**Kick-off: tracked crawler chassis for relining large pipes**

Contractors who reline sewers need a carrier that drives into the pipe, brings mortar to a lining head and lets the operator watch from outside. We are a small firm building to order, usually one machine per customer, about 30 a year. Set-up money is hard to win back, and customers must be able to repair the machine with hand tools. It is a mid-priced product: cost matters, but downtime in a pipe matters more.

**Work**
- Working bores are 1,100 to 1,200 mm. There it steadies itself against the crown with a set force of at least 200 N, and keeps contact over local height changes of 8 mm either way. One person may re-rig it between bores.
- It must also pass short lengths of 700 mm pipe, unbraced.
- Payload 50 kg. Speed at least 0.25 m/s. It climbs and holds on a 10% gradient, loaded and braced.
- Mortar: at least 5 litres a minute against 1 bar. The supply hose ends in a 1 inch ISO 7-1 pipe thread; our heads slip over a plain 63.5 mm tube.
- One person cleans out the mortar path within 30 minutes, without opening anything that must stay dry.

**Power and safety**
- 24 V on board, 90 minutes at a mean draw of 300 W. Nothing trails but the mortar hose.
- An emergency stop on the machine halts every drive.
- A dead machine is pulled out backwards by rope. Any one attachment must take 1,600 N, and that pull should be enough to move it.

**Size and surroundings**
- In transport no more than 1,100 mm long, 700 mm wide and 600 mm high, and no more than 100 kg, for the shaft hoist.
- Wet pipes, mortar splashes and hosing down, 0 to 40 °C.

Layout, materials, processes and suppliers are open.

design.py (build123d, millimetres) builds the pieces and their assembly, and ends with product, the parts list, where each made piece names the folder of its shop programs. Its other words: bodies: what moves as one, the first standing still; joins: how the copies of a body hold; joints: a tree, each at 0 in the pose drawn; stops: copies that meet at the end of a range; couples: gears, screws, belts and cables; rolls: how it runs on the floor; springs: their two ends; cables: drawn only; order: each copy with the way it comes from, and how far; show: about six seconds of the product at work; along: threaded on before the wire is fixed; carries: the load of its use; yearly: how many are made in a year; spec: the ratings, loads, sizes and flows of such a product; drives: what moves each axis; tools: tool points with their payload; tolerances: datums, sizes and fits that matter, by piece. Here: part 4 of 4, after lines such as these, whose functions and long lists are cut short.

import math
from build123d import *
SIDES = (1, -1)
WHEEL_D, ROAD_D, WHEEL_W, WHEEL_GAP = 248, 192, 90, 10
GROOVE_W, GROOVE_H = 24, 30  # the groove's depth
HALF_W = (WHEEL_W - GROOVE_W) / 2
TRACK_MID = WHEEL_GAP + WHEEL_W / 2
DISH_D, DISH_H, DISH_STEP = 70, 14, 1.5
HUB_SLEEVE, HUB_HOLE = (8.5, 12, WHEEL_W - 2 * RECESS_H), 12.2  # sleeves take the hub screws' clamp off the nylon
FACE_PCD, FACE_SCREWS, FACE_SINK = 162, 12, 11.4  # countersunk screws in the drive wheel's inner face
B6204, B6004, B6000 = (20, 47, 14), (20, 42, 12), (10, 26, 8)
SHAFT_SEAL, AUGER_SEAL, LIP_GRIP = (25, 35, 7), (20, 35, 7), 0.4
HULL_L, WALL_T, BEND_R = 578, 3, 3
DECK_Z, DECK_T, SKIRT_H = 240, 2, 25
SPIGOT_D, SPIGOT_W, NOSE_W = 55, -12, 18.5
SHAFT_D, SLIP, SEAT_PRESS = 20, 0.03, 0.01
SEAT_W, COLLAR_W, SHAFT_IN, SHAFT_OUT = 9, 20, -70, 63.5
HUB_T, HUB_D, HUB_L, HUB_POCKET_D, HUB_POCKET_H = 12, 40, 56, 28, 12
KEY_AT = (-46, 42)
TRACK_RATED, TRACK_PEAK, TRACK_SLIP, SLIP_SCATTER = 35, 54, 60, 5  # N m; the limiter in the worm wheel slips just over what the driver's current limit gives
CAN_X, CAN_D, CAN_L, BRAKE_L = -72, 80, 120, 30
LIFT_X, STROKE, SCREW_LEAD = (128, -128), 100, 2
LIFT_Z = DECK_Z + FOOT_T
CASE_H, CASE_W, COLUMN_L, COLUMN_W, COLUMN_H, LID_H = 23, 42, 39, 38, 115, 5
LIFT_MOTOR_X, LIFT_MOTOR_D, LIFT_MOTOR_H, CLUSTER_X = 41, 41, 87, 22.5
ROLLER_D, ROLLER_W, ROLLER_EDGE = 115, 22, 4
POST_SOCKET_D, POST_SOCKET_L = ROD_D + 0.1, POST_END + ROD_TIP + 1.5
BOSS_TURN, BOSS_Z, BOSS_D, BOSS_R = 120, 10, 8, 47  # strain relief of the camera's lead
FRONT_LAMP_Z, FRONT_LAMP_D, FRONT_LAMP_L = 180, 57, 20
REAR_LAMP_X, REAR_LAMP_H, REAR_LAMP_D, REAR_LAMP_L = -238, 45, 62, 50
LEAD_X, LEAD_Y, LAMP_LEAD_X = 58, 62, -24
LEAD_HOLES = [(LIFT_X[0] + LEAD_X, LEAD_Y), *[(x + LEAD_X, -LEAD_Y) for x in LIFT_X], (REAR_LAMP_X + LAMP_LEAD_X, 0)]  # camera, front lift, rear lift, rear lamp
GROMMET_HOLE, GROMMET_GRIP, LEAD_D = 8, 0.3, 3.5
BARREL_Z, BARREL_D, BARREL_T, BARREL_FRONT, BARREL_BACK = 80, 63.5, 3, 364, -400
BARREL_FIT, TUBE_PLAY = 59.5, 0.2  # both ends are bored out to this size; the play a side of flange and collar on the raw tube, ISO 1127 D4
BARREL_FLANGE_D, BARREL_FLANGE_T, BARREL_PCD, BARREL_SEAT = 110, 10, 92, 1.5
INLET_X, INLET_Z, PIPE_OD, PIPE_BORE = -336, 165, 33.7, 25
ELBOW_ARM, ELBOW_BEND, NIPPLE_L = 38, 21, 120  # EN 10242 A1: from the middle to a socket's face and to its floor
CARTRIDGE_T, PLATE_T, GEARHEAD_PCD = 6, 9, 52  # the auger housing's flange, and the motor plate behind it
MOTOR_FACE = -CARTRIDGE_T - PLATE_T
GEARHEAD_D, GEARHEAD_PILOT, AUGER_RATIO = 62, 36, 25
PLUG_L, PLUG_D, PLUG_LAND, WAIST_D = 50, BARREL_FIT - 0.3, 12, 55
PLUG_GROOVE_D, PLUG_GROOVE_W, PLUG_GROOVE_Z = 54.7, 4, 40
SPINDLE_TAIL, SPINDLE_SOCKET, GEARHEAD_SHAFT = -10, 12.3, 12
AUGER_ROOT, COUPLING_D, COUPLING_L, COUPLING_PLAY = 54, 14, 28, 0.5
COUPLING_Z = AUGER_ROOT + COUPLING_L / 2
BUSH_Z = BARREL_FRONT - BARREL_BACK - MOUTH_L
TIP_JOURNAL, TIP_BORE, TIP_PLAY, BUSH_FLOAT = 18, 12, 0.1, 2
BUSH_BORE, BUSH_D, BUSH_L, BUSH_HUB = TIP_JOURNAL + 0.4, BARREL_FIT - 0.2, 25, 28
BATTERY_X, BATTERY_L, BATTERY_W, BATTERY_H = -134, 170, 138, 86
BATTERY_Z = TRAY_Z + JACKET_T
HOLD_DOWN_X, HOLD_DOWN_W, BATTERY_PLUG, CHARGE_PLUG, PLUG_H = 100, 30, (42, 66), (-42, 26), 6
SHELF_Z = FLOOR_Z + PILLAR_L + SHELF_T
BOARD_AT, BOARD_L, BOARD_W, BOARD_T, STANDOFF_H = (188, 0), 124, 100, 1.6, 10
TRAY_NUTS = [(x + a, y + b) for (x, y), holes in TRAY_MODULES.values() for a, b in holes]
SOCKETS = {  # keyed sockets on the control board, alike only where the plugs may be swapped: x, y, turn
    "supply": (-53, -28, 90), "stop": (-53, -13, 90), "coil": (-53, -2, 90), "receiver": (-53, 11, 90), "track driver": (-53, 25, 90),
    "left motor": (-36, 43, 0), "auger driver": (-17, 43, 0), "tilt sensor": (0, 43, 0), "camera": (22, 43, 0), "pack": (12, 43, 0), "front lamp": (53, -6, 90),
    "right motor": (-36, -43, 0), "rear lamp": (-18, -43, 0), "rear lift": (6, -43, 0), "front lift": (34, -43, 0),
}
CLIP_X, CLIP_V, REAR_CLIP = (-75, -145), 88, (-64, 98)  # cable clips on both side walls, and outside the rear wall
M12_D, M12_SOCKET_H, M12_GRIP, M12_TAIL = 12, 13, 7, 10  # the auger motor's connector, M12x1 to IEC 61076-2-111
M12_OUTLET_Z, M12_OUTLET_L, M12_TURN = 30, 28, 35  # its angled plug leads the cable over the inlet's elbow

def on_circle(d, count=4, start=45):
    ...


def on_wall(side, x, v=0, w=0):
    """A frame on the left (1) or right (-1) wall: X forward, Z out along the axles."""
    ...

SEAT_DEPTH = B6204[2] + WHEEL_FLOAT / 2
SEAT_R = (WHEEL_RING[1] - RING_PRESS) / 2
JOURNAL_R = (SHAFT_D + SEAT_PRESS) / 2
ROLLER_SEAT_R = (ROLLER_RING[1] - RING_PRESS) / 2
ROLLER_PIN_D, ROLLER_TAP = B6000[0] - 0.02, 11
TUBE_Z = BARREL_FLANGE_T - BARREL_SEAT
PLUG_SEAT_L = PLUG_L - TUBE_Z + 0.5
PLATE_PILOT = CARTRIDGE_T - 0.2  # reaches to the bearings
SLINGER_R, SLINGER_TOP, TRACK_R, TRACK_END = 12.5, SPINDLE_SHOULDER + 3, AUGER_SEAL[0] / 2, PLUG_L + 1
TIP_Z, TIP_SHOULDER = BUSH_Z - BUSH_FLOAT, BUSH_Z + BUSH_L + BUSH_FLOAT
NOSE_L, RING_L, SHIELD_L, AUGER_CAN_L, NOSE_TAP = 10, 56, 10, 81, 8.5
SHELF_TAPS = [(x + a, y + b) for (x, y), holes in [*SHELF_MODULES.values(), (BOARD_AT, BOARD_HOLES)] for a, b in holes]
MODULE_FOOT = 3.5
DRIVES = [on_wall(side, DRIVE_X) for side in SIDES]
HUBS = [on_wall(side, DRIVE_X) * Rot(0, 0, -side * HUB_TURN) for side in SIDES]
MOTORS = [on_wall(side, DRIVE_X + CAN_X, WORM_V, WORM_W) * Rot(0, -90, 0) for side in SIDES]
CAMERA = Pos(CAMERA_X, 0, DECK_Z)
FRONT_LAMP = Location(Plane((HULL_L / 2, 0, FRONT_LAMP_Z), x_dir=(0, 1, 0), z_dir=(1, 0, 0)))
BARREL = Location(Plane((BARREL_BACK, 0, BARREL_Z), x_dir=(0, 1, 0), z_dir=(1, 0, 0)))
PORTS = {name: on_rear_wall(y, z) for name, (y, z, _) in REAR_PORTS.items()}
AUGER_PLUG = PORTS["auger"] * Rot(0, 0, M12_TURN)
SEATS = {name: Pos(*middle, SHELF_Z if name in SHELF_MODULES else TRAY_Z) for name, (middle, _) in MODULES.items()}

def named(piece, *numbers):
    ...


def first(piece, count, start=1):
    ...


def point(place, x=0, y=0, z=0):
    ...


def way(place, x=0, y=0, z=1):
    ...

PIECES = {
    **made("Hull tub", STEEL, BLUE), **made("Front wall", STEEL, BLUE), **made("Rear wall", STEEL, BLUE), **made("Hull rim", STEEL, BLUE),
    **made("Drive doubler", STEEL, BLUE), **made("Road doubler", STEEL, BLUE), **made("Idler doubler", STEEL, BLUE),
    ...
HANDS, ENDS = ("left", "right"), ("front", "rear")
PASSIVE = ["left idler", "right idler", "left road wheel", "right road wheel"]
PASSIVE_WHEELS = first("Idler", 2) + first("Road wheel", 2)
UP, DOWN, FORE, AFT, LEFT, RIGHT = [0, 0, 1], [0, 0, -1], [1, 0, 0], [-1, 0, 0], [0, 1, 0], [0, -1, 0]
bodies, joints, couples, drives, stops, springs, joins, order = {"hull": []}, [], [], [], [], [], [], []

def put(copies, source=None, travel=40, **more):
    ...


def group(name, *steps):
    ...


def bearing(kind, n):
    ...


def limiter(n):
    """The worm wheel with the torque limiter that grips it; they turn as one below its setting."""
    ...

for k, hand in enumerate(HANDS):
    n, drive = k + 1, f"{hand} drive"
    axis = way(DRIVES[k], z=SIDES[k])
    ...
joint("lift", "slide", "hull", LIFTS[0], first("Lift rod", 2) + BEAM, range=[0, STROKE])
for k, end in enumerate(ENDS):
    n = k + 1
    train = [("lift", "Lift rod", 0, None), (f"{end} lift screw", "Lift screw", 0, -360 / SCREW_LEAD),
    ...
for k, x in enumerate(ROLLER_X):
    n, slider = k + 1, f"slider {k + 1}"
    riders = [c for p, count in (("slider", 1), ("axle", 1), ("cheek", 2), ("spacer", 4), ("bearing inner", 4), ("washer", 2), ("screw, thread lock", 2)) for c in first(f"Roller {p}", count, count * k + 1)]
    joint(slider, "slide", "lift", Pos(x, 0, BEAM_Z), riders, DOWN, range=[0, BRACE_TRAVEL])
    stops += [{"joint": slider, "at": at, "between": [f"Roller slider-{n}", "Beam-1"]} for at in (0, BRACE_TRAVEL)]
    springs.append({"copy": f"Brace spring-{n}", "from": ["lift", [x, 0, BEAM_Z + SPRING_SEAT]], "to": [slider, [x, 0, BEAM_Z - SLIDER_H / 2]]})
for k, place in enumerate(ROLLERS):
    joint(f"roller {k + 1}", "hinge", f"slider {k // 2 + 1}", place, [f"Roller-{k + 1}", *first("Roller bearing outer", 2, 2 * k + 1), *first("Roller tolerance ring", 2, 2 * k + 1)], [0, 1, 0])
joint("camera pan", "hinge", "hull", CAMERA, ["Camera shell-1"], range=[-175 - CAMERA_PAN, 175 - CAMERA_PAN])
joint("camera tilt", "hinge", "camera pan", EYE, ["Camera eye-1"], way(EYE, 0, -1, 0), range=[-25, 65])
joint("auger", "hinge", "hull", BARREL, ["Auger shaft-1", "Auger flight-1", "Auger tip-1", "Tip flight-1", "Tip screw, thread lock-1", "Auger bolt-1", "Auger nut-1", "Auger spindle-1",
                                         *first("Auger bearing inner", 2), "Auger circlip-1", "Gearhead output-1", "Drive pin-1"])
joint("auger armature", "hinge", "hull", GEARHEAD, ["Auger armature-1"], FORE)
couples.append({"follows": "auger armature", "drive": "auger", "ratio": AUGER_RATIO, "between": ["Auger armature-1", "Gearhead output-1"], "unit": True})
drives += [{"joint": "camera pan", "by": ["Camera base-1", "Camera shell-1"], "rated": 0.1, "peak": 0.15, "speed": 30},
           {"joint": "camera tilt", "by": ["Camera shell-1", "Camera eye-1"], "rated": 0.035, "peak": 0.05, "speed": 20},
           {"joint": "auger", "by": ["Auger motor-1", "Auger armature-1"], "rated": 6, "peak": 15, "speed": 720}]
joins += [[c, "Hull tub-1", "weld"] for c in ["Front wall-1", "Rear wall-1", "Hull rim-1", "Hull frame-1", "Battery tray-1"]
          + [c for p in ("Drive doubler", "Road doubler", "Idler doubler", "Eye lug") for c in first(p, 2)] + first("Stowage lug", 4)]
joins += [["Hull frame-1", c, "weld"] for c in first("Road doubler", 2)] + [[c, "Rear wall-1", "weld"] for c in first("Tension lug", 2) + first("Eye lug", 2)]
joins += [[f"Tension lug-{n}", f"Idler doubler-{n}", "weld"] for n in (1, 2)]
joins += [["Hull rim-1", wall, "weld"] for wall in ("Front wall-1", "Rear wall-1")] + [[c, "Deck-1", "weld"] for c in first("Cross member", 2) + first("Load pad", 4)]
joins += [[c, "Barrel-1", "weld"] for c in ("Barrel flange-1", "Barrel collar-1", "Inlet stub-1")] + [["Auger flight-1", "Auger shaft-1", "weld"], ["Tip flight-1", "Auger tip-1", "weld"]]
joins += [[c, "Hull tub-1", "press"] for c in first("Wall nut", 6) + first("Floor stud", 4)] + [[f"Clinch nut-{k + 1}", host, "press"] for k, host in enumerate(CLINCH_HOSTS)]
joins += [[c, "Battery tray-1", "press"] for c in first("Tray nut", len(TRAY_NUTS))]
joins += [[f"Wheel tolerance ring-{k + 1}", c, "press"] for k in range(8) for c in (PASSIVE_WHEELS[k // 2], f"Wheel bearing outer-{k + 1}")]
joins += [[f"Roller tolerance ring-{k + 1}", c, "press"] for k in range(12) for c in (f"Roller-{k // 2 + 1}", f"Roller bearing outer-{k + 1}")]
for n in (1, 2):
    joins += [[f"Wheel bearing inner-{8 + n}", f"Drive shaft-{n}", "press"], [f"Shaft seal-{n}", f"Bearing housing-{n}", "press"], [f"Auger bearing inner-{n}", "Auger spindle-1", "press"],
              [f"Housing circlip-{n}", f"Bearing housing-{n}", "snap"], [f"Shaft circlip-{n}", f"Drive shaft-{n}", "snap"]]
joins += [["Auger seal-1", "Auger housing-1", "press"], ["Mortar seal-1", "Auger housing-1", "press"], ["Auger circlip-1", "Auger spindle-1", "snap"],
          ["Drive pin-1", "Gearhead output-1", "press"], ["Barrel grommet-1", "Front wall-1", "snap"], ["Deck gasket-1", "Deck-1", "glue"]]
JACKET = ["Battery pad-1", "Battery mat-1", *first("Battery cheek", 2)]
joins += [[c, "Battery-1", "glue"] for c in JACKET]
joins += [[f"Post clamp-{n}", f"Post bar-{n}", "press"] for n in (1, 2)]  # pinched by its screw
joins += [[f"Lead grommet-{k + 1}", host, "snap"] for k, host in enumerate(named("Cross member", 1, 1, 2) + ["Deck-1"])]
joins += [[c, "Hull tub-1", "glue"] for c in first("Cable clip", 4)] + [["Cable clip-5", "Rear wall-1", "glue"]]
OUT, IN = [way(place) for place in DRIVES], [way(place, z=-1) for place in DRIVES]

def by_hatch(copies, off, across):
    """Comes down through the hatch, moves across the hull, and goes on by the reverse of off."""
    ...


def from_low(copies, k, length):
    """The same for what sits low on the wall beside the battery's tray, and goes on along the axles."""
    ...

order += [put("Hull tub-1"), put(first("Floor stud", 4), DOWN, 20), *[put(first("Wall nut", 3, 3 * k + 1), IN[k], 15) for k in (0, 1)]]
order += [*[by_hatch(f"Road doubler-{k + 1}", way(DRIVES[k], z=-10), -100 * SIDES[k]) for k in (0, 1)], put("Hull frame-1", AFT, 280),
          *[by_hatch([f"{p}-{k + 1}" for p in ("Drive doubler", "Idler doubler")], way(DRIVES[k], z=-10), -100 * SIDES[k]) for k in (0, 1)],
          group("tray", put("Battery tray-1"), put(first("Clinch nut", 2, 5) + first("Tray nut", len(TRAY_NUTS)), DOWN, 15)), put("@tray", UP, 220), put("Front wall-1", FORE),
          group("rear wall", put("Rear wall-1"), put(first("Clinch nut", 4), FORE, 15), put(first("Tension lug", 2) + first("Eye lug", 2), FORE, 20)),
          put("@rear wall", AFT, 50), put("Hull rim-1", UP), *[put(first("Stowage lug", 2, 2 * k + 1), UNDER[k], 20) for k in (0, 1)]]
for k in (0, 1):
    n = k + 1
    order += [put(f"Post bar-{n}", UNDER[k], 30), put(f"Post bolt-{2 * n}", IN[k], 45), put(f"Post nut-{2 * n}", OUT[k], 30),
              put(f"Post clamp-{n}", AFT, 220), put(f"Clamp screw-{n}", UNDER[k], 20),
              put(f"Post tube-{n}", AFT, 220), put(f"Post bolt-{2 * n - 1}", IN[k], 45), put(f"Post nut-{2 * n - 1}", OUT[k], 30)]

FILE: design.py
# Axles and tensioners
for k in (0, 1):
    n = k + 1
    order += [by_hatch(f"Tension block-{n}", [0, -20 * SIDES[k], 30], -80 * SIDES[k]), put(f"Bonded seal-{8 + n}", AFT), put(f"Draw screw-{n}", AFT, 55),
              group(f"idler axle {n}", put(f"Idler axle-{n}"), *[put(f"{p}-{n}", IN[k], 25) for p in ("Cover O-ring", "Slot cover", "Cover gasket")], put(f"Screw O-ring-{n}", OUT[k], 10)),
              group(f"road axle {n}", put(f"Stub axle-{n}"), *[put(f"{p}-{n}", IN[k], 60) for p in ("Axle O-ring", "Axle ring")]),
              put(f"@idler axle {n}", OUT[k], 30), put(f"@road axle {n}", OUT[k], 70), from_low(f"Nut washer-{n}", k, 42), from_low(f"Axle nut-{n}", k, 39)]

# Track drives
for k, hand in enumerate(HANDS):
    n = k + 1
    order += [put([f"{hand.title()} gearbox-1"] + [f"{p}-{n}" for p in ("Track worm", "Track motor", "Track armature", "Track brake")] + limiter(n) + first("Track tie rod", 2, 2 * k + 1),
                  path=[way(DRIVES[k], z=-2), [-6, -102 * SIDES[k], 0], [0, 0, 220]]),
              group(f"{hand} shaft", put(f"Bearing housing-{n}"), put(bearing("Wheel", 8 + n), IN[k]), put(f"Housing circlip-{n}", IN[k], 20),
                    put(f"Shaft seal-{n}", OUT[k], 15), put(f"Drive shaft-{n}", OUT[k], 100), put(f"Shaft circlip-{n}", IN[k], 70),
                    put(first("Key", 2, 2 * k + 1), way(HUBS[k], 1, 0, 0), 15), put(f"Housing O-ring-{n}", IN[k], 80)),
              put(f"@{hand} shaft", OUT[k], 90), put(first("Bonded seal", 4, 4 * k + 1), OUT[k], 20), put(first("Housing screw, thread lock", 4, 4 * k + 1), OUT[k]),
              put(f"Drive hub-{n}", OUT[k], 50), put(f"Shaft washer-{n}", OUT[k], 20), put(f"Shaft screw, thread lock-{n}", OUT[k]),
              group(f"{hand} sprocket", put(f"Inner wheel half-{n}"), put(f"Sprocket-{n}", OUT[k]), put(first("Sprocket screw", FACE_SCREWS, FACE_SCREWS * k + 1), IN[k], 50)),
              put(f"@{hand} sprocket", OUT[k], 80)]

# Idlers, road wheels and tracks
for i, name in enumerate(PASSIVE):
    k, n = i % 2, i + 1
    order += [group(name, put(PASSIVE_WHEELS[i]), put(f"Wheel tolerance ring-{2 * n - 1}", IN[k], 20), put(bearing("Wheel", 2 * n - 1), IN[k], 20), put(f"Wheel spacer-{n}", OUT[k], 80),
                    put(f"Wheel tolerance ring-{2 * n}", OUT[k]), put(bearing("Wheel", 2 * n), OUT[k])),
              put(f"@{name}", OUT[k], 90), put(f"Axle washer-{n}", OUT[k], 20),
              put(f"Idler screw-{n}", OUT[k], 130) if i < 2 else put(f"Axle screw, thread lock-{k + 1}", OUT[k])]
for k in (0, 1):
    n = k + 1
    order += [put(f"Track-{n}", in_place="wound"),  # the endless track is hooked over the slack idler and slid sideways onto the bare sprocket
              put(f"Drive wheel half-{n}", OUT[k]), put(first("Hub sleeve", 4, 4 * k + 1), OUT[k], 70), put(f"Hub cap-{n}", OUT[k]), put(first("Hub screw, thread lock", 4, 4 * k + 1), OUT[k], 70)]
# Each track is then tensioned from outside: draw screw first, idler screw last

# Barrel and auger
order += [put("Barrel grommet-1", FORE, 15),
          group("barrel", put("Barrel-1"), put("Barrel flange-1", AFT), put("Inlet stub-1", UP), put("Barrel collar-1", FORE, 680), put("Collar gasket-1", FORE, 680)),
          put("@barrel", AFT, 680), put(named("Barrel screw, thread lock", 1, 4), path=[[-16, 0, 0], [0, 40, 0], [-120, 0, 0]]),
          put(named("Barrel screw, thread lock", 2, 3), path=[[-16, 0, 0], [0, -40, 0], [-120, 0, 0]]),
          put("Wear bush-1", FORE, 85), put(first("Bush screw, thread lock", 2), DOWN, 15),
          group("spindle", put("Auger spindle-1"), put(bearing("Auger", 2), AFT), put(bearing("Auger", 1), AFT), put("Auger circlip-1", AFT, 20)),
          group("auger drive", put(["Gearhead nose-1", "Gearhead ring-1", "Gearhead output-1", "Auger motor-1", "Auger armature-1", *first("Motor shield", 2), *first("Auger tie rod", 4)]),
                put("Drive pin-1", LEFT, 30), put("Motor plate-1", FORE), put(first("Gearhead screw, thread lock", 4), FORE, 25)),
          group("auger", put("Auger shaft-1"), put("Auger flight-1", FORE, 750)),
          group("cartridge", put("Auger housing-1"), put("Plug O-ring-1", FORE, 15), put("Auger seal-1", FORE, 20), put("Mortar seal-1", FORE, 20), put("@spindle", AFT, 100),
                put("@auger drive", AFT), put(first("Plate screw, thread lock", 2), FORE, 60), put("@auger", FORE), put("Auger bolt-1", LEFT), put("Auger nut-1", RIGHT, 20)),
          put("@cartridge", AFT, 810), put(first("Cartridge screw", 4), AFT), put("Elbow-1", UP, 25), put("Nipple-1", AFT, 25),
          group("tip", put("Auger tip-1"), put("Tip flight-1", FORE, 60)), put("@tip", FORE, 90), put("Tip screw, thread lock-1", UP, 25)]

# End walls, battery and boards
order += [put(["Front lamp-1", "Front lens-1"], FORE, 25),
          put([f"{p}-1" for p in ("Stop button", "Main switch", "Auger socket", "Charging socket", "Vent plug", "Antenna")] + ["Cable clip-5"], AFT), put(first("Recovery eye", 2), AFT),
          by_hatch("Panel nut-1", [-20, 0, 0], 1), by_hatch(first("Switch nut", 2), [34, 0, 0], -36),
          by_hatch("Panel nut-2", [20, 0, 0], -1), by_hatch(["Panel nut-3", "Vent nut-1", "Antenna nut-1"], [20, 0, 0], 50), put("Auger plug-1", AFT, 12),
          *[by_hatch(first("Cable clip", 2, 2 * k + 1), way(DRIVES[k], z=-5), -70 * SIDES[k]) for k in (0, 1)],
          put(["Charge fuse holder-1", "Charge diode-1"], UP, 130), put(first("Board screw, thread lock", len(TRAY_NUTS), len(SHELF_TAPS) + 1), UP, 20),
          group("pack", put("Battery-1"), *[put(c, side, 10) for c, side in zip(JACKET, (UP, DOWN, LEFT, RIGHT))]),
          put("@pack", UP, 130), put("Battery strap-1", UP, 130), put(first("Strap screw, thread lock", 2), UP, 20),
          put(first("Pillar", 4), UP, 210), put("Board plate-1", UP, 80), put(first("Pan screw, thread lock", 4), UP, 20), put(first("Standoff", 4), UP, 20),
          put(["Control board-1", "Track driver-1", "Auger driver-1", "Contactor-1", "Fuse holder-1", "Branch fuse holder-1", "Motor fuse holder-1", "Receiver-1", "Tilt sensor-1"], UP, 80),
          put(first("Board screw, thread lock", len(SHELF_TAPS)), UP, 20)]

# The deck with all that stands on it
LIFT_PARTS = ("Lift gear case", "Lift column", "Lift cap", "Lift motor", "Lift armature", "Lift cluster gear", "Lift screw", "Lift rod", "Limit switch strip")
order += [group(f"lift {n}", put([f"{p}-{n}" for p in LIFT_PARTS] + first("Column tie rod", 4, 4 * n - 3) + first("Motor tie rod", 2, 2 * n - 1)),
                put(f"Lift foot-{n}", DOWN, 20), put(first("Foot screw, thread lock", 4, 4 * n - 3), DOWN, 20)) for n in (1, 2)]
order += [group(f"member {n}", put(f"Cross member-{n}"), put(first("Clinch nut", 4, 4 * n + 3), DOWN, 30)) for n in (1, 2)]
order += [group("deck", put("Deck-1"), put("@member 1", DOWN), put("@member 2", DOWN), put(first("Load pad", 4), UP, 20), put("Deck gasket-1", DOWN),
                put("Lamp bracket-1", UP), put(first("Pan screw, thread lock", 2, 13), UP, 20), put(first("Bracket nut", 2), DOWN, 25), put(first("Lead grommet", 4), UP, 15),
                put(["Rear lamp-1", "Rear lens-1"], AFT, 60), put(first("Small screw, locking patch", 2, 3), FORE, 15),
                put(["Camera base-1", "Camera shell-1", "Camera eye-1"], UP), put(first("Small screw, locking patch", 2), DOWN, 25),
                put("@lift 1", UP), put("@lift 2", UP), put(first("Pan screw, thread lock", 8, 5), UP, 20)),
          put("@deck", UP, 50), *[put(first(p, 3, 3 * k + 1), OUT[k], 14) for k in (0, 1) for p in ("Deck washer", "Deck screw, thread lock")]]

# The beam with its rollers
beam_steps = [put("Beam-1"), put(first("Roller slider", 3), LEFT, 20), put(first("Brace spring", 3), LEFT, 20), put(first("Roller axle", 3), LEFT, 45)]
for k, (side, inward) in enumerate(((LEFT, RIGHT), (RIGHT, LEFT))):
    numbers = (k + 1, k + 3, k + 5)
    order += [group(f"roller {n}", put(f"Roller-{n}"), put(f"Roller tolerance ring-{2 * n - 1}", inward, 20), put(bearing("Roller", 2 * n - 1), inward, 20),
                    put(f"Roller spacer-{2 * n}", side, 20), put(f"Roller tolerance ring-{2 * n}", side, 20), put(bearing("Roller", 2 * n), side, 20)) for n in numbers]
    beam_steps += [put(named("Roller cheek", *numbers), side, 30), put([f"Roller spacer-{2 * n - 1}" for n in numbers], side, 30), *[put(f"@roller {n}", side, 30) for n in numbers],
                   put(named("Roller washer", *numbers), side, 15), put(named("Roller screw, thread lock", *numbers), side, 20)]
beam_steps += [put(named("Beam strap", 1, 3), RIGHT, 15), put(named("Beam strap", 2, 4), LEFT, 15), put(named("Beam bolt", 1, 3), RIGHT), put(named("Beam nut", 1, 3), LEFT, 15)]
order += [group("beam", *beam_steps), put("@beam", UP, 50), put(named("Beam bolt", 2, 4), RIGHT), put(named("Beam nut", 2, 4), LEFT, 15)]

# Wiring; inside the hull
BEND = 4  # radius in cable diameters, where the runs leave room for it
RED, DARK, GREY, WHITE = "#b3201a plastic", "black rubber", "grey plastic", "white plastic"


def cable(d, finish, *corners):
    """A cable along straight runs with bent corners."""
    spots = [Vector(*c) for c in corners]
    runs = [b - a for a, b in zip(spots, spots[1:])]
    needs = [0] + [math.tan(math.radians(a.get_angle(b)) / 2) for a, b in zip(runs, runs[1:])] + [0]
    room = [run.length / (needs[k] + needs[k + 1]) for k, run in enumerate(runs)]
    through = [(spots[0], runs[0])]
    for k in range(1, len(runs)):
        radius, a, b = min(BEND * d, room[k - 1], room[k]), runs[k - 1].normalized(), runs[k].normalized()
        reach = radius * needs[k]
        through += [(spots[k] - a * reach, a), (spots[k] + (b - a).normalized() * (math.hypot(radius, reach) - radius), a + b), (spots[k] + b * reach, b)]
    through.append((spots[-1], runs[-1]))
    through = [here for here, after in zip(through, through[1:]) if (after[0] - here[0]).length > 1] + through[-1:]
    return {"d": d, "finish": finish, "through": [["hull", [round(c, 2) for c in at], [round(c, 4) for c in along.normalized()]] for at, along in through]}


def rising(x, y, z, top):
    return [(x, y, z), (x, y, top)]


def socket(name, top, pin=0):
    """From a socket of the control board up to the height top."""
    x, y, _ = SOCKETS[name]
    return rising(BOARD_AT[0] + x, BOARD_AT[1] + y + pin, SHELF_Z + STANDOFF_H + BOARD_T, top)


def terminal(module, x, y, height, top):
    """From a terminal on a module up to the height top."""
    return rising(*point(SEATS[module], x, y, MODULE_FOOT + height), top)


def loom(side, slot, *stations):
    """Along the wall, through its clips; slots count up the wall from their middle."""
    return [tuple(point(on_wall(side, x, CLIP_V + slot, -WALL_T - 6.2))) for x in stations]


def port(name, *heights):
    return [tuple(point(PORTS[name], z=z)) for z in heights]


def brush(side, x, top):
    """From the height top down to a track motor's lead."""
    return rising(x, side * CAN_Y, CAN_Z + CAN_D / 2, top)[::-1]


def through_deck(n, low, high):
    return rising(*LEAD_HOLES[n], low, high)


PACK_X, PACK_Y, PACK_Z = BATTERY_X + BATTERY_L / 2 + PLUG_H, BATTERY_PLUG[0], BATTERY_Z + BATTERY_PLUG[1]
CHARGE_X, CHARGE_Y, CHARGE_Z = 2 * BATTERY_X - PACK_X, CHARGE_PLUG[0], BATTERY_Z + CHARGE_PLUG[1]
JACK_X, JACK_Y, JACK_Z = port("charge", -16)[0]
CASE_X, CASE_Z = LIFT_MOTOR_X + CASE_W / 2, LIFT_Z + CASE_H / 2
CAN_Y, CAN_Z = point(MOTORS[0])[1:]
SWITCH_X, SWITCH_Y, SWITCH_Z = port("switch", -34)[0]
SHIELD_X = BARREL_BACK + MOTOR_FACE - NOSE_L - RING_L - SHIELD_L / 2
LEAD_TURN = on_circle(84.4, 6, -60)  # the spare lead of the auger's motor is wound round it, under a strap, which is not drawn
BOSS = [point(CAMERA * Rot(0, 0, BOSS_TURN), r, 0, BOSS_Z) for r in (BOSS_R + 14, BOSS_R)]

# Rails
#   battery 24 V, 80 A: pack -> main fuse and control fuse; all loads at their peaks take 17 + 13 + 5 = 35 A
#   drive 24 V, 30 A peak: 40 A fuse -> contactor -> track driver (2 x 8.5 A), in 10 mm2; returns meet at the track driver
#   charge 29.4 V, 4 A: socket -> blocking diode -> 5 A fuse -> pack, in 0.75 mm2; the socket's pins are dead without a charger
#   auger 24 V, 13 A peak: contactor -> 15 A fuse -> auger driver, in 1.5 mm2 behind the fuse
#   board 24 V, 5 A: 7.5 A fuse -> main switch -> control board, in 1 mm2; it feeds lamps and converter
#   safe 24 V, 3.4 A: board -> stop button -> contactor's coil, both brakes, both lift bridges and the camera's converter
#   logic 5 V, 1.2 A: converter on the board -> controller, receiver, Hall encoders, tilt sensor
#   camera 5 V, 0.8 A: a second converter on the board, fed from safe
# Loads and inputs
#   track motors, 5.5 A rated (35 N m): track driver and a 15 A fuse each, in 1.5 mm2; the driver holds each to 8.5 A (54 N m) and reports its current
#     their brakes (0.45 A to lift, then held at half voltage), encoders and winding thermistors: board, 7 cores each
#   auger motor, 5 A rated: auger driver, 2 x 1.5 mm2 through pins 1 and 3 of the socket in the rear wall; the driver holds a jam to 13 A (15 N m) and reports its current
#   lift motors, limited to 1.1 A (750 N), with their limit switches and Hall encoders: a bridge each on the board, 5 cores each;
#     a shunt gives each one's current: by it the controller finds home, where the switch opens, and the rollers' stops at 540 N;
#     from there it backs off half the springs' travel, to 300 N, and it does so again every two metres and whenever a track's current rises
#   lamps, 0.25 A each: low-side switch on the board; camera, 0.8 A: 5 V from its own converter, video and aim by Wi-Fi
#   stop button and main switch: each cuts tracks, auger, lifts and camera, and drops the brakes
#   thermistors in both track motors, in the pack and on the board: the controller halves the drives' power from 100 C in a motor,
#     65 C on the board or 50 C in the pack, and stops them 10 K higher
#   receiver and tilt sensor: serial and I2C inputs of the controller
cables = [
    # pack, fuses, contactor and drivers
    cable(6, RED, (PACK_X, PACK_Y - 8, PACK_Z), (-26, PACK_Y - 8, PACK_Z), (-6, 22, 183), (12, 22, 183)),
    cable(6, RED, *terminal("fuse holder", 3, 18, 18, 224), *terminal("contactor", -8, 11, 31, 224)[::-1]),
    cable(6, RED, *terminal("contactor", 8, 13.5, 31, 224), *terminal("track driver", -25, -8, 14, 224)[::-1]),
    cable(6, DARK, (PACK_X, PACK_Y + 8, PACK_Z), (-28, PACK_Y + 8, PACK_Z), (-2, 44, 207), *terminal("track driver", -25, 8, 14, 207)[::-1]),
    cable(4.5, RED, *terminal("contactor", 8, 8, 31, 219), *terminal("branch fuses", 0, -6, 16, 219)[::-1]),
    cable(3, RED, *terminal("branch fuses", 0, -19, 16, 202), (58, -52, 202), *terminal("auger driver", -12, 20, 12, 202)[::-1]),
    cable(3, DARK, *terminal("track driver", -22, 1, 14, 198), (84, 22, 198), (90, 2, 206), *terminal("auger driver", -2, 20, 12, 206)[::-1]),
    # charging
    cable(2.5, RED, (JACK_X, JACK_Y, JACK_Z - 3), (-258, JACK_Y, JACK_Z - 3), (-258, 50, 146), *terminal("charge diode", 0, 6, 9, 146)[::-1]),
    cable(2.5, RED, *terminal("charge diode", 0, -6, 9, 150), *terminal("charge fuse", 0, 6, 14, 150)[::-1]),
    cable(2.5, RED, *terminal("charge fuse", 0, -6, 14, CHARGE_Z), (CHARGE_X, CHARGE_Y - 8, CHARGE_Z)),
    cable(2.5, DARK, (JACK_X, JACK_Y, JACK_Z + 3), (-246, JACK_Y, JACK_Z + 3), (-246, CHARGE_Y - 2, CHARGE_Z + 2), (CHARGE_X, CHARGE_Y - 2, CHARGE_Z + 2)),
    # the control board's supply, coil and stop button
    cable(4.5, RED, *terminal("fuse holder", -3, -17, 18, 206), *terminal("branch fuses", 0, 19, 16, 206)[::-1]),
    cable(2.5, RED, *terminal("branch fuses", 0, 6, 16, 214), (-12, -27, 214), (-12, 80, 214), *loom(1, -2, -34, -176), (-230, SWITCH_Y, SWITCH_Z + 5), (SWITCH_X, SWITCH_Y, SWITCH_Z + 5)),
    cable(2.5, RED, (SWITCH_X, SWITCH_Y, SWITCH_Z - 5), (-226, SWITCH_Y, SWITCH_Z - 5), *loom(1, -7, -172, -28), (-6, 84, 226), (-6, -44, 226), (62, -44, 226), (84, -40, 204),
          *socket("supply", 203, -2)[::-1]),
    cable(2.5, DARK, *terminal("auger driver", 3, 20, 12, 199), *socket("supply", 199, 2)[::-1]),
    cable(3, GREY, *socket("coil", 193), (44, -2, 193), (44, -21, 193)),
    cable(3.5, DARK, *port("stop", -36, -58), *loom(1, 8, -188, -50), (-20, 78, 208), (-20, -4, 208), (4, -4, 197), (40, 4, 201), (64, -11, 197), *socket("stop", 197)[::-1]),
    # motors, brakes and encoders
    cable(3, RED, *terminal("track driver", 15, 26, 14, 203), *terminal("motor fuses", 0, 19, 16, 203)[::-1]),
    cable(3, RED, *terminal("motor fuses", 0, 6, 16, 209), *brush(1, 60, 205)),
    cable(3, DARK, *terminal("track driver", -15, 26, 14, 203), *brush(1, 50, 203)),
    cable(3, RED, *terminal("track driver", 5, 26, 14, 215), *terminal("motor fuses", 0, -19, 16, 215)[::-1]),
    cable(3, RED, *terminal("motor fuses", 0, -6, 16, 209), (66, 22, 209), *brush(-1, 66, 209)),
    cable(3, DARK, *terminal("track driver", -5, 26, 14, 209), *brush(-1, 60, 209)),
    *[cable(4.5, GREY, *socket(f"{hand} motor", 200), (152, side * 82, 200), (125, side * 82, 171), *rising(20, side * 82, CAN_Z + 32, 171)[::-1]) for hand, side in zip(HANDS, SIDES)],
    cable(7, DARK, (88, -64.5, 180), (88, -88, 180), (20, -88, 180), *loom(-1, -8, -40, -246), *port("auger", -43, -M12_TAIL)),
    cable(7, DARK, *[point(AUGER_PLUG, M12_OUTLET_L + run, 0, M12_OUTLET_Z) for run in (0, 23)], (-382, -46, 184), (-350, -76, 146),
          *rising(-HULL_L / 2 - 6.2, REAR_CLIP[0], 132, 52), (-536, -88, 43.5), *[point(BARREL, *LEAD_TURN[k % 6], 1.5 * k - 134.5) for k in range(21)],
          (-498, -70, 116.5), (SHIELD_X, -70, 46.2), (SHIELD_X, -28.4, 66.3)),
    # leads of the deck, each with a service loop
    cable(LEAD_D, WHITE, *socket("front lift", 206), (222, -8, 206), (132, -8, 222), (132, -LEAD_Y, 222), *through_deck(1, 222, 252), (211, -48, 266), (210, -10, 262),
          (LIFT_X[0] + CASE_X, -7, CASE_Z)),
    cable(LEAD_D, WHITE, *socket("rear lift", 207), (194, -76, 207), (150, -76, 207), (120, -76, 190), (-18, -76, 190), (-22, -79, 140), (-70, -84, 140), (-70, -84, 222),
          *through_deck(2, 222, 252), (-46, -46, 266), (-46, -10, 260), (LIFT_X[1] + CASE_X, -7, CASE_Z)),
    cable(LEAD_D, WHITE, *socket("camera", 206), (205, 8, 206), (132, 12, 222), (132, LEAD_Y, 222), *through_deck(0, 222, 250), (213, 40, 262), (217, -4, 272), (194, -2, 277),
          (194, 38, 247), (208, 58, 245), *BOSS),

    cable(LEAD_D, DARK, *socket("rear lamp", 197), (170, -86, 197), (140, -86, 190), (0, -86, 190), *loom(-1, 1, -44, -224), (-224, 50, 190), (-258, 50, 204),
          *through_deck(3, 204, DECK_Z + REAR_LAMP_H - REAR_LAMP_D / 2)),
    cable(3, DARK, *socket("front lamp", 197), (263, -6, 197), (263, 0, FRONT_LAMP_Z), point(FRONT_LAMP, z=-14)),
    # signals
    cable(3, GREY, *socket("receiver", 196), (100, 9, 193), (20, 7, 196), *terminal("receiver", 0, 8, 12, 196)[::-1]),
    cable(2, DARK, (0, -18, 180), (0, -32, 180), (0, -56, 203), (-6, -92, 203), *loom(-1, 9, -44, -235), (-260, -86, 196), *port("antenna", -29, -11)),
    cable(3, GREY, *socket("track driver", 197), (120, 36, 197), *terminal("track driver", 26, 0, 10, 197)[::-1]),
    cable(3, GREY, *socket("auger driver", 210), *terminal("auger driver", 20, -4, 10, 210)[::-1]),
    cable(2, GREY, (PACK_X, PACK_Y, PACK_Z + 4), (-34, PACK_Y, PACK_Z + 4), (-30, 76, 196), (10, 78, 214), (60, 78, 214), (160, 78, 210), (196, 52, 204), *socket("pack", 204)[::-1]),
    cable(3, GREY, *socket("tilt sensor", 196), *terminal("tilt sensor", 0, 0, 6, 196)[::-1]),
]


def fits(*seats):
    """Seats, pilots and seal tracks: a point on each, its band and its roughness."""
    return {"general": "ISO 2768-mK", "features": [{"at": list(at), "size": band, "ra": ra} for at, band, ra in seats]}


product = {
    "name": "Tracked pipe crawler robot chassis",
    "yearly": 30,
    "pieces": PIECES,
    "bodies": bodies,
    "joins": joins,
    "joints": joints,
    "couples": couples,
    "drives": drives,
    "stops": stops,
    "springs": springs,
    "rolls": {"along": FORE, "wheels": [["left drive", "Inner wheel half-1"], ["right drive", "Inner wheel half-2"]]},
    "tools": [{"on": "Deck-1", "at": [0, 0, DECK_Z], "payload_kg": 50}],
    "carries": [{"on": ["Deck-1"], "newtons": 500}, {"on": first("Roller", 6), "newtons": 1500}],
    "cables": cables,
    "order": order,
    "show": [
        {"move": {"roll": 250}, "seconds": 1.5},
        {"move": {"lift": STROKE, "camera pan": 70, "camera tilt": 40}, "seconds": 1.5},
        {"light": True, "move": {"roll": 550, "auger": -1080, "camera pan": -40, "camera tilt": 0, **{f"roller {n}": -300 for n in range(1, 7)}}, "seconds": 2.5, "steady": True},
        {"move": {"lift": 0, "camera pan": 0}, "seconds": 1},
    ],
    "tolerances": {
        "Drive shaft": fits(((0, JOURNAL_R, SEAT_W - 5), "js5", 0.8), ((0, SHAFT_SEAL[0] / 2, SEAT_W + 5), "h9", 0.4), *[((0, (SHAFT_D - SLIP) / 2, w), "js7", 1.6) for w in KEY_AT]),
        "Bearing housing": fits(((0, 0, SEAT_W - 5), "JS7", 1.6), ((0, 0, NOSE_W - 4), "H8", 1.6), ((SPIGOT_D / 2 - SLIP, 0, SPIGOT_W / 2), "js8", 1.6)),
        "Drive hub": fits(((0, SHAFT_D / 2, HUB_L / 2), "H7", 1.6), ((HUB_D / 2 - SLIP, 0, HUB_L / 2), "js9", 1.6)),
        **{wheel: fits(((HUB_D / 2, 0, HALF_W - 5), "H10", 3.2)) for wheel in ("Inner wheel half", "Drive wheel half")},
        "Sprocket": fits(((HUB_D / 2, 0, GROOVE_W / 2), "H10", 3.2)),
        "Hub sleeve": fits(((HUB_SLEEVE[1] / 2, 0, HUB_SLEEVE[2] / 2), "h11", 3.2)),
        **{axle: fits(((B6204[0] / 2, 0, TRACK_MID), "h6", 0.8)) for axle in ("Stub axle", "Idler axle")},
        **{wheel: fits(*[((SEAT_R, 0, z), "JS10", 3.2) for z in (SEAT_DEPTH / 2, WHEEL_W - DISH_H - SEAT_DEPTH / 2)]) for wheel in ("Idler", "Road wheel")},
        "Roller": fits(*[((ROLLER_SEAT_R, 0, z), "JS10", 3.2) for z in (5, ROLLER_W - 5)]),
        "Roller axle": fits(((ROLLER_PIN_D / 2, 0, 0), "js7", 0.8)),
        "Post tube": fits(((POST_SOCKET_D / 2, 0, 0), "H9", 1.6)),
        "Roller slider": fits(((B6000[0] / 2, 0, 0), "H8", 1.6)),
        "Barrel": fits(((BARREL_FIT / 2, 0, PLUG_SEAT_L - 8), "H9", 0.8), ((BARREL_FIT / 2, 0, BUSH_Z - TUBE_Z + BUSH_L / 2), "H10", 3.2)),
        "Barrel flange": fits(((BARREL_D / 2 + TUBE_PLAY, 0, BARREL_FLANGE_T - BARREL_SEAT / 2), "H11", 3.2)),
        "Auger housing": fits(((B6004[1] / 2, 0, B6004[2]), "JS7", 1.6), ((AUGER_SEAL[1] / 2, 0, PLUG_L - 4), "H8", 1.6),
                              ((PLUG_GROOVE_D / 2, 0, PLUG_GROOVE_Z + PLUG_GROOVE_W / 2), "h9", 1.6), ((PLUG_D / 2, 0, PLUG_L - 3), "h9", 1.6)),
        "Auger spindle": fits(((0, JOURNAL_R, B6004[2]), "js5", 0.8), ((0, TRACK_R, PLUG_L - 4), "h9", 0.4), ((0, SPINDLE_SOCKET / 2, 0), "H10", 3.2),
                              ((0, COUPLING_D / 2, COUPLING_Z), "h10", 3.2)),
        "Motor plate": fits(((B6004[1] / 2 - SLIP, 0, PLATE_PILOT / 2), "js8", 1.6), ((GEARHEAD_PILOT / 2, 0, -PLATE_T / 2), "H8", 1.6)),
        "Wear bush": fits(((0, -BUSH_D / 2, BUSH_L / 2), "h11", 3.2), ((BUSH_BORE / 2, 0, BUSH_L / 2), "H11", 1.6)),
        "Auger shaft": fits((((TIP_BORE - TIP_PLAY) / 2, 0, TIP_SHOULDER), "h9", 3.2)),
        "Auger tip": fits(((TIP_JOURNAL / 2, 0, BUSH_Z + BUSH_L / 2), "h9", 0.8), ((TIP_BORE / 2, 0, TIP_SHOULDER), "H8", 1.6)),
    },
    "spec": {
        "grams": 74000,  # an estimate: 67 kg of chassis, and 7 kg of barrel and auger
        "volts": 24, "watts": 300, "run_hours": 1.5, "use": "vehicle, wet", "celsius": [0, 40],
        "loads": [{"joint": "left drive", "newton_metres": TRACK_SLIP + SLIP_SCATTER}, {"joint": "auger", "newton_metres": 15},
                  *[{"on": eye, "newtons": 1600, "way": AFT} for eye in first("Recovery eye", 2)]],  # dragged out braced, on a bridle; the tracks turn against their limiters
        "flows": [{"of": "mortar", "bar": 1, "in": [INLET_X - ELBOW_ARM - 100, 0, INLET_Z], "out": [BARREL_FRONT - 1.5, 5, BARREL_Z + 13], "bore": 15}],
    },
}
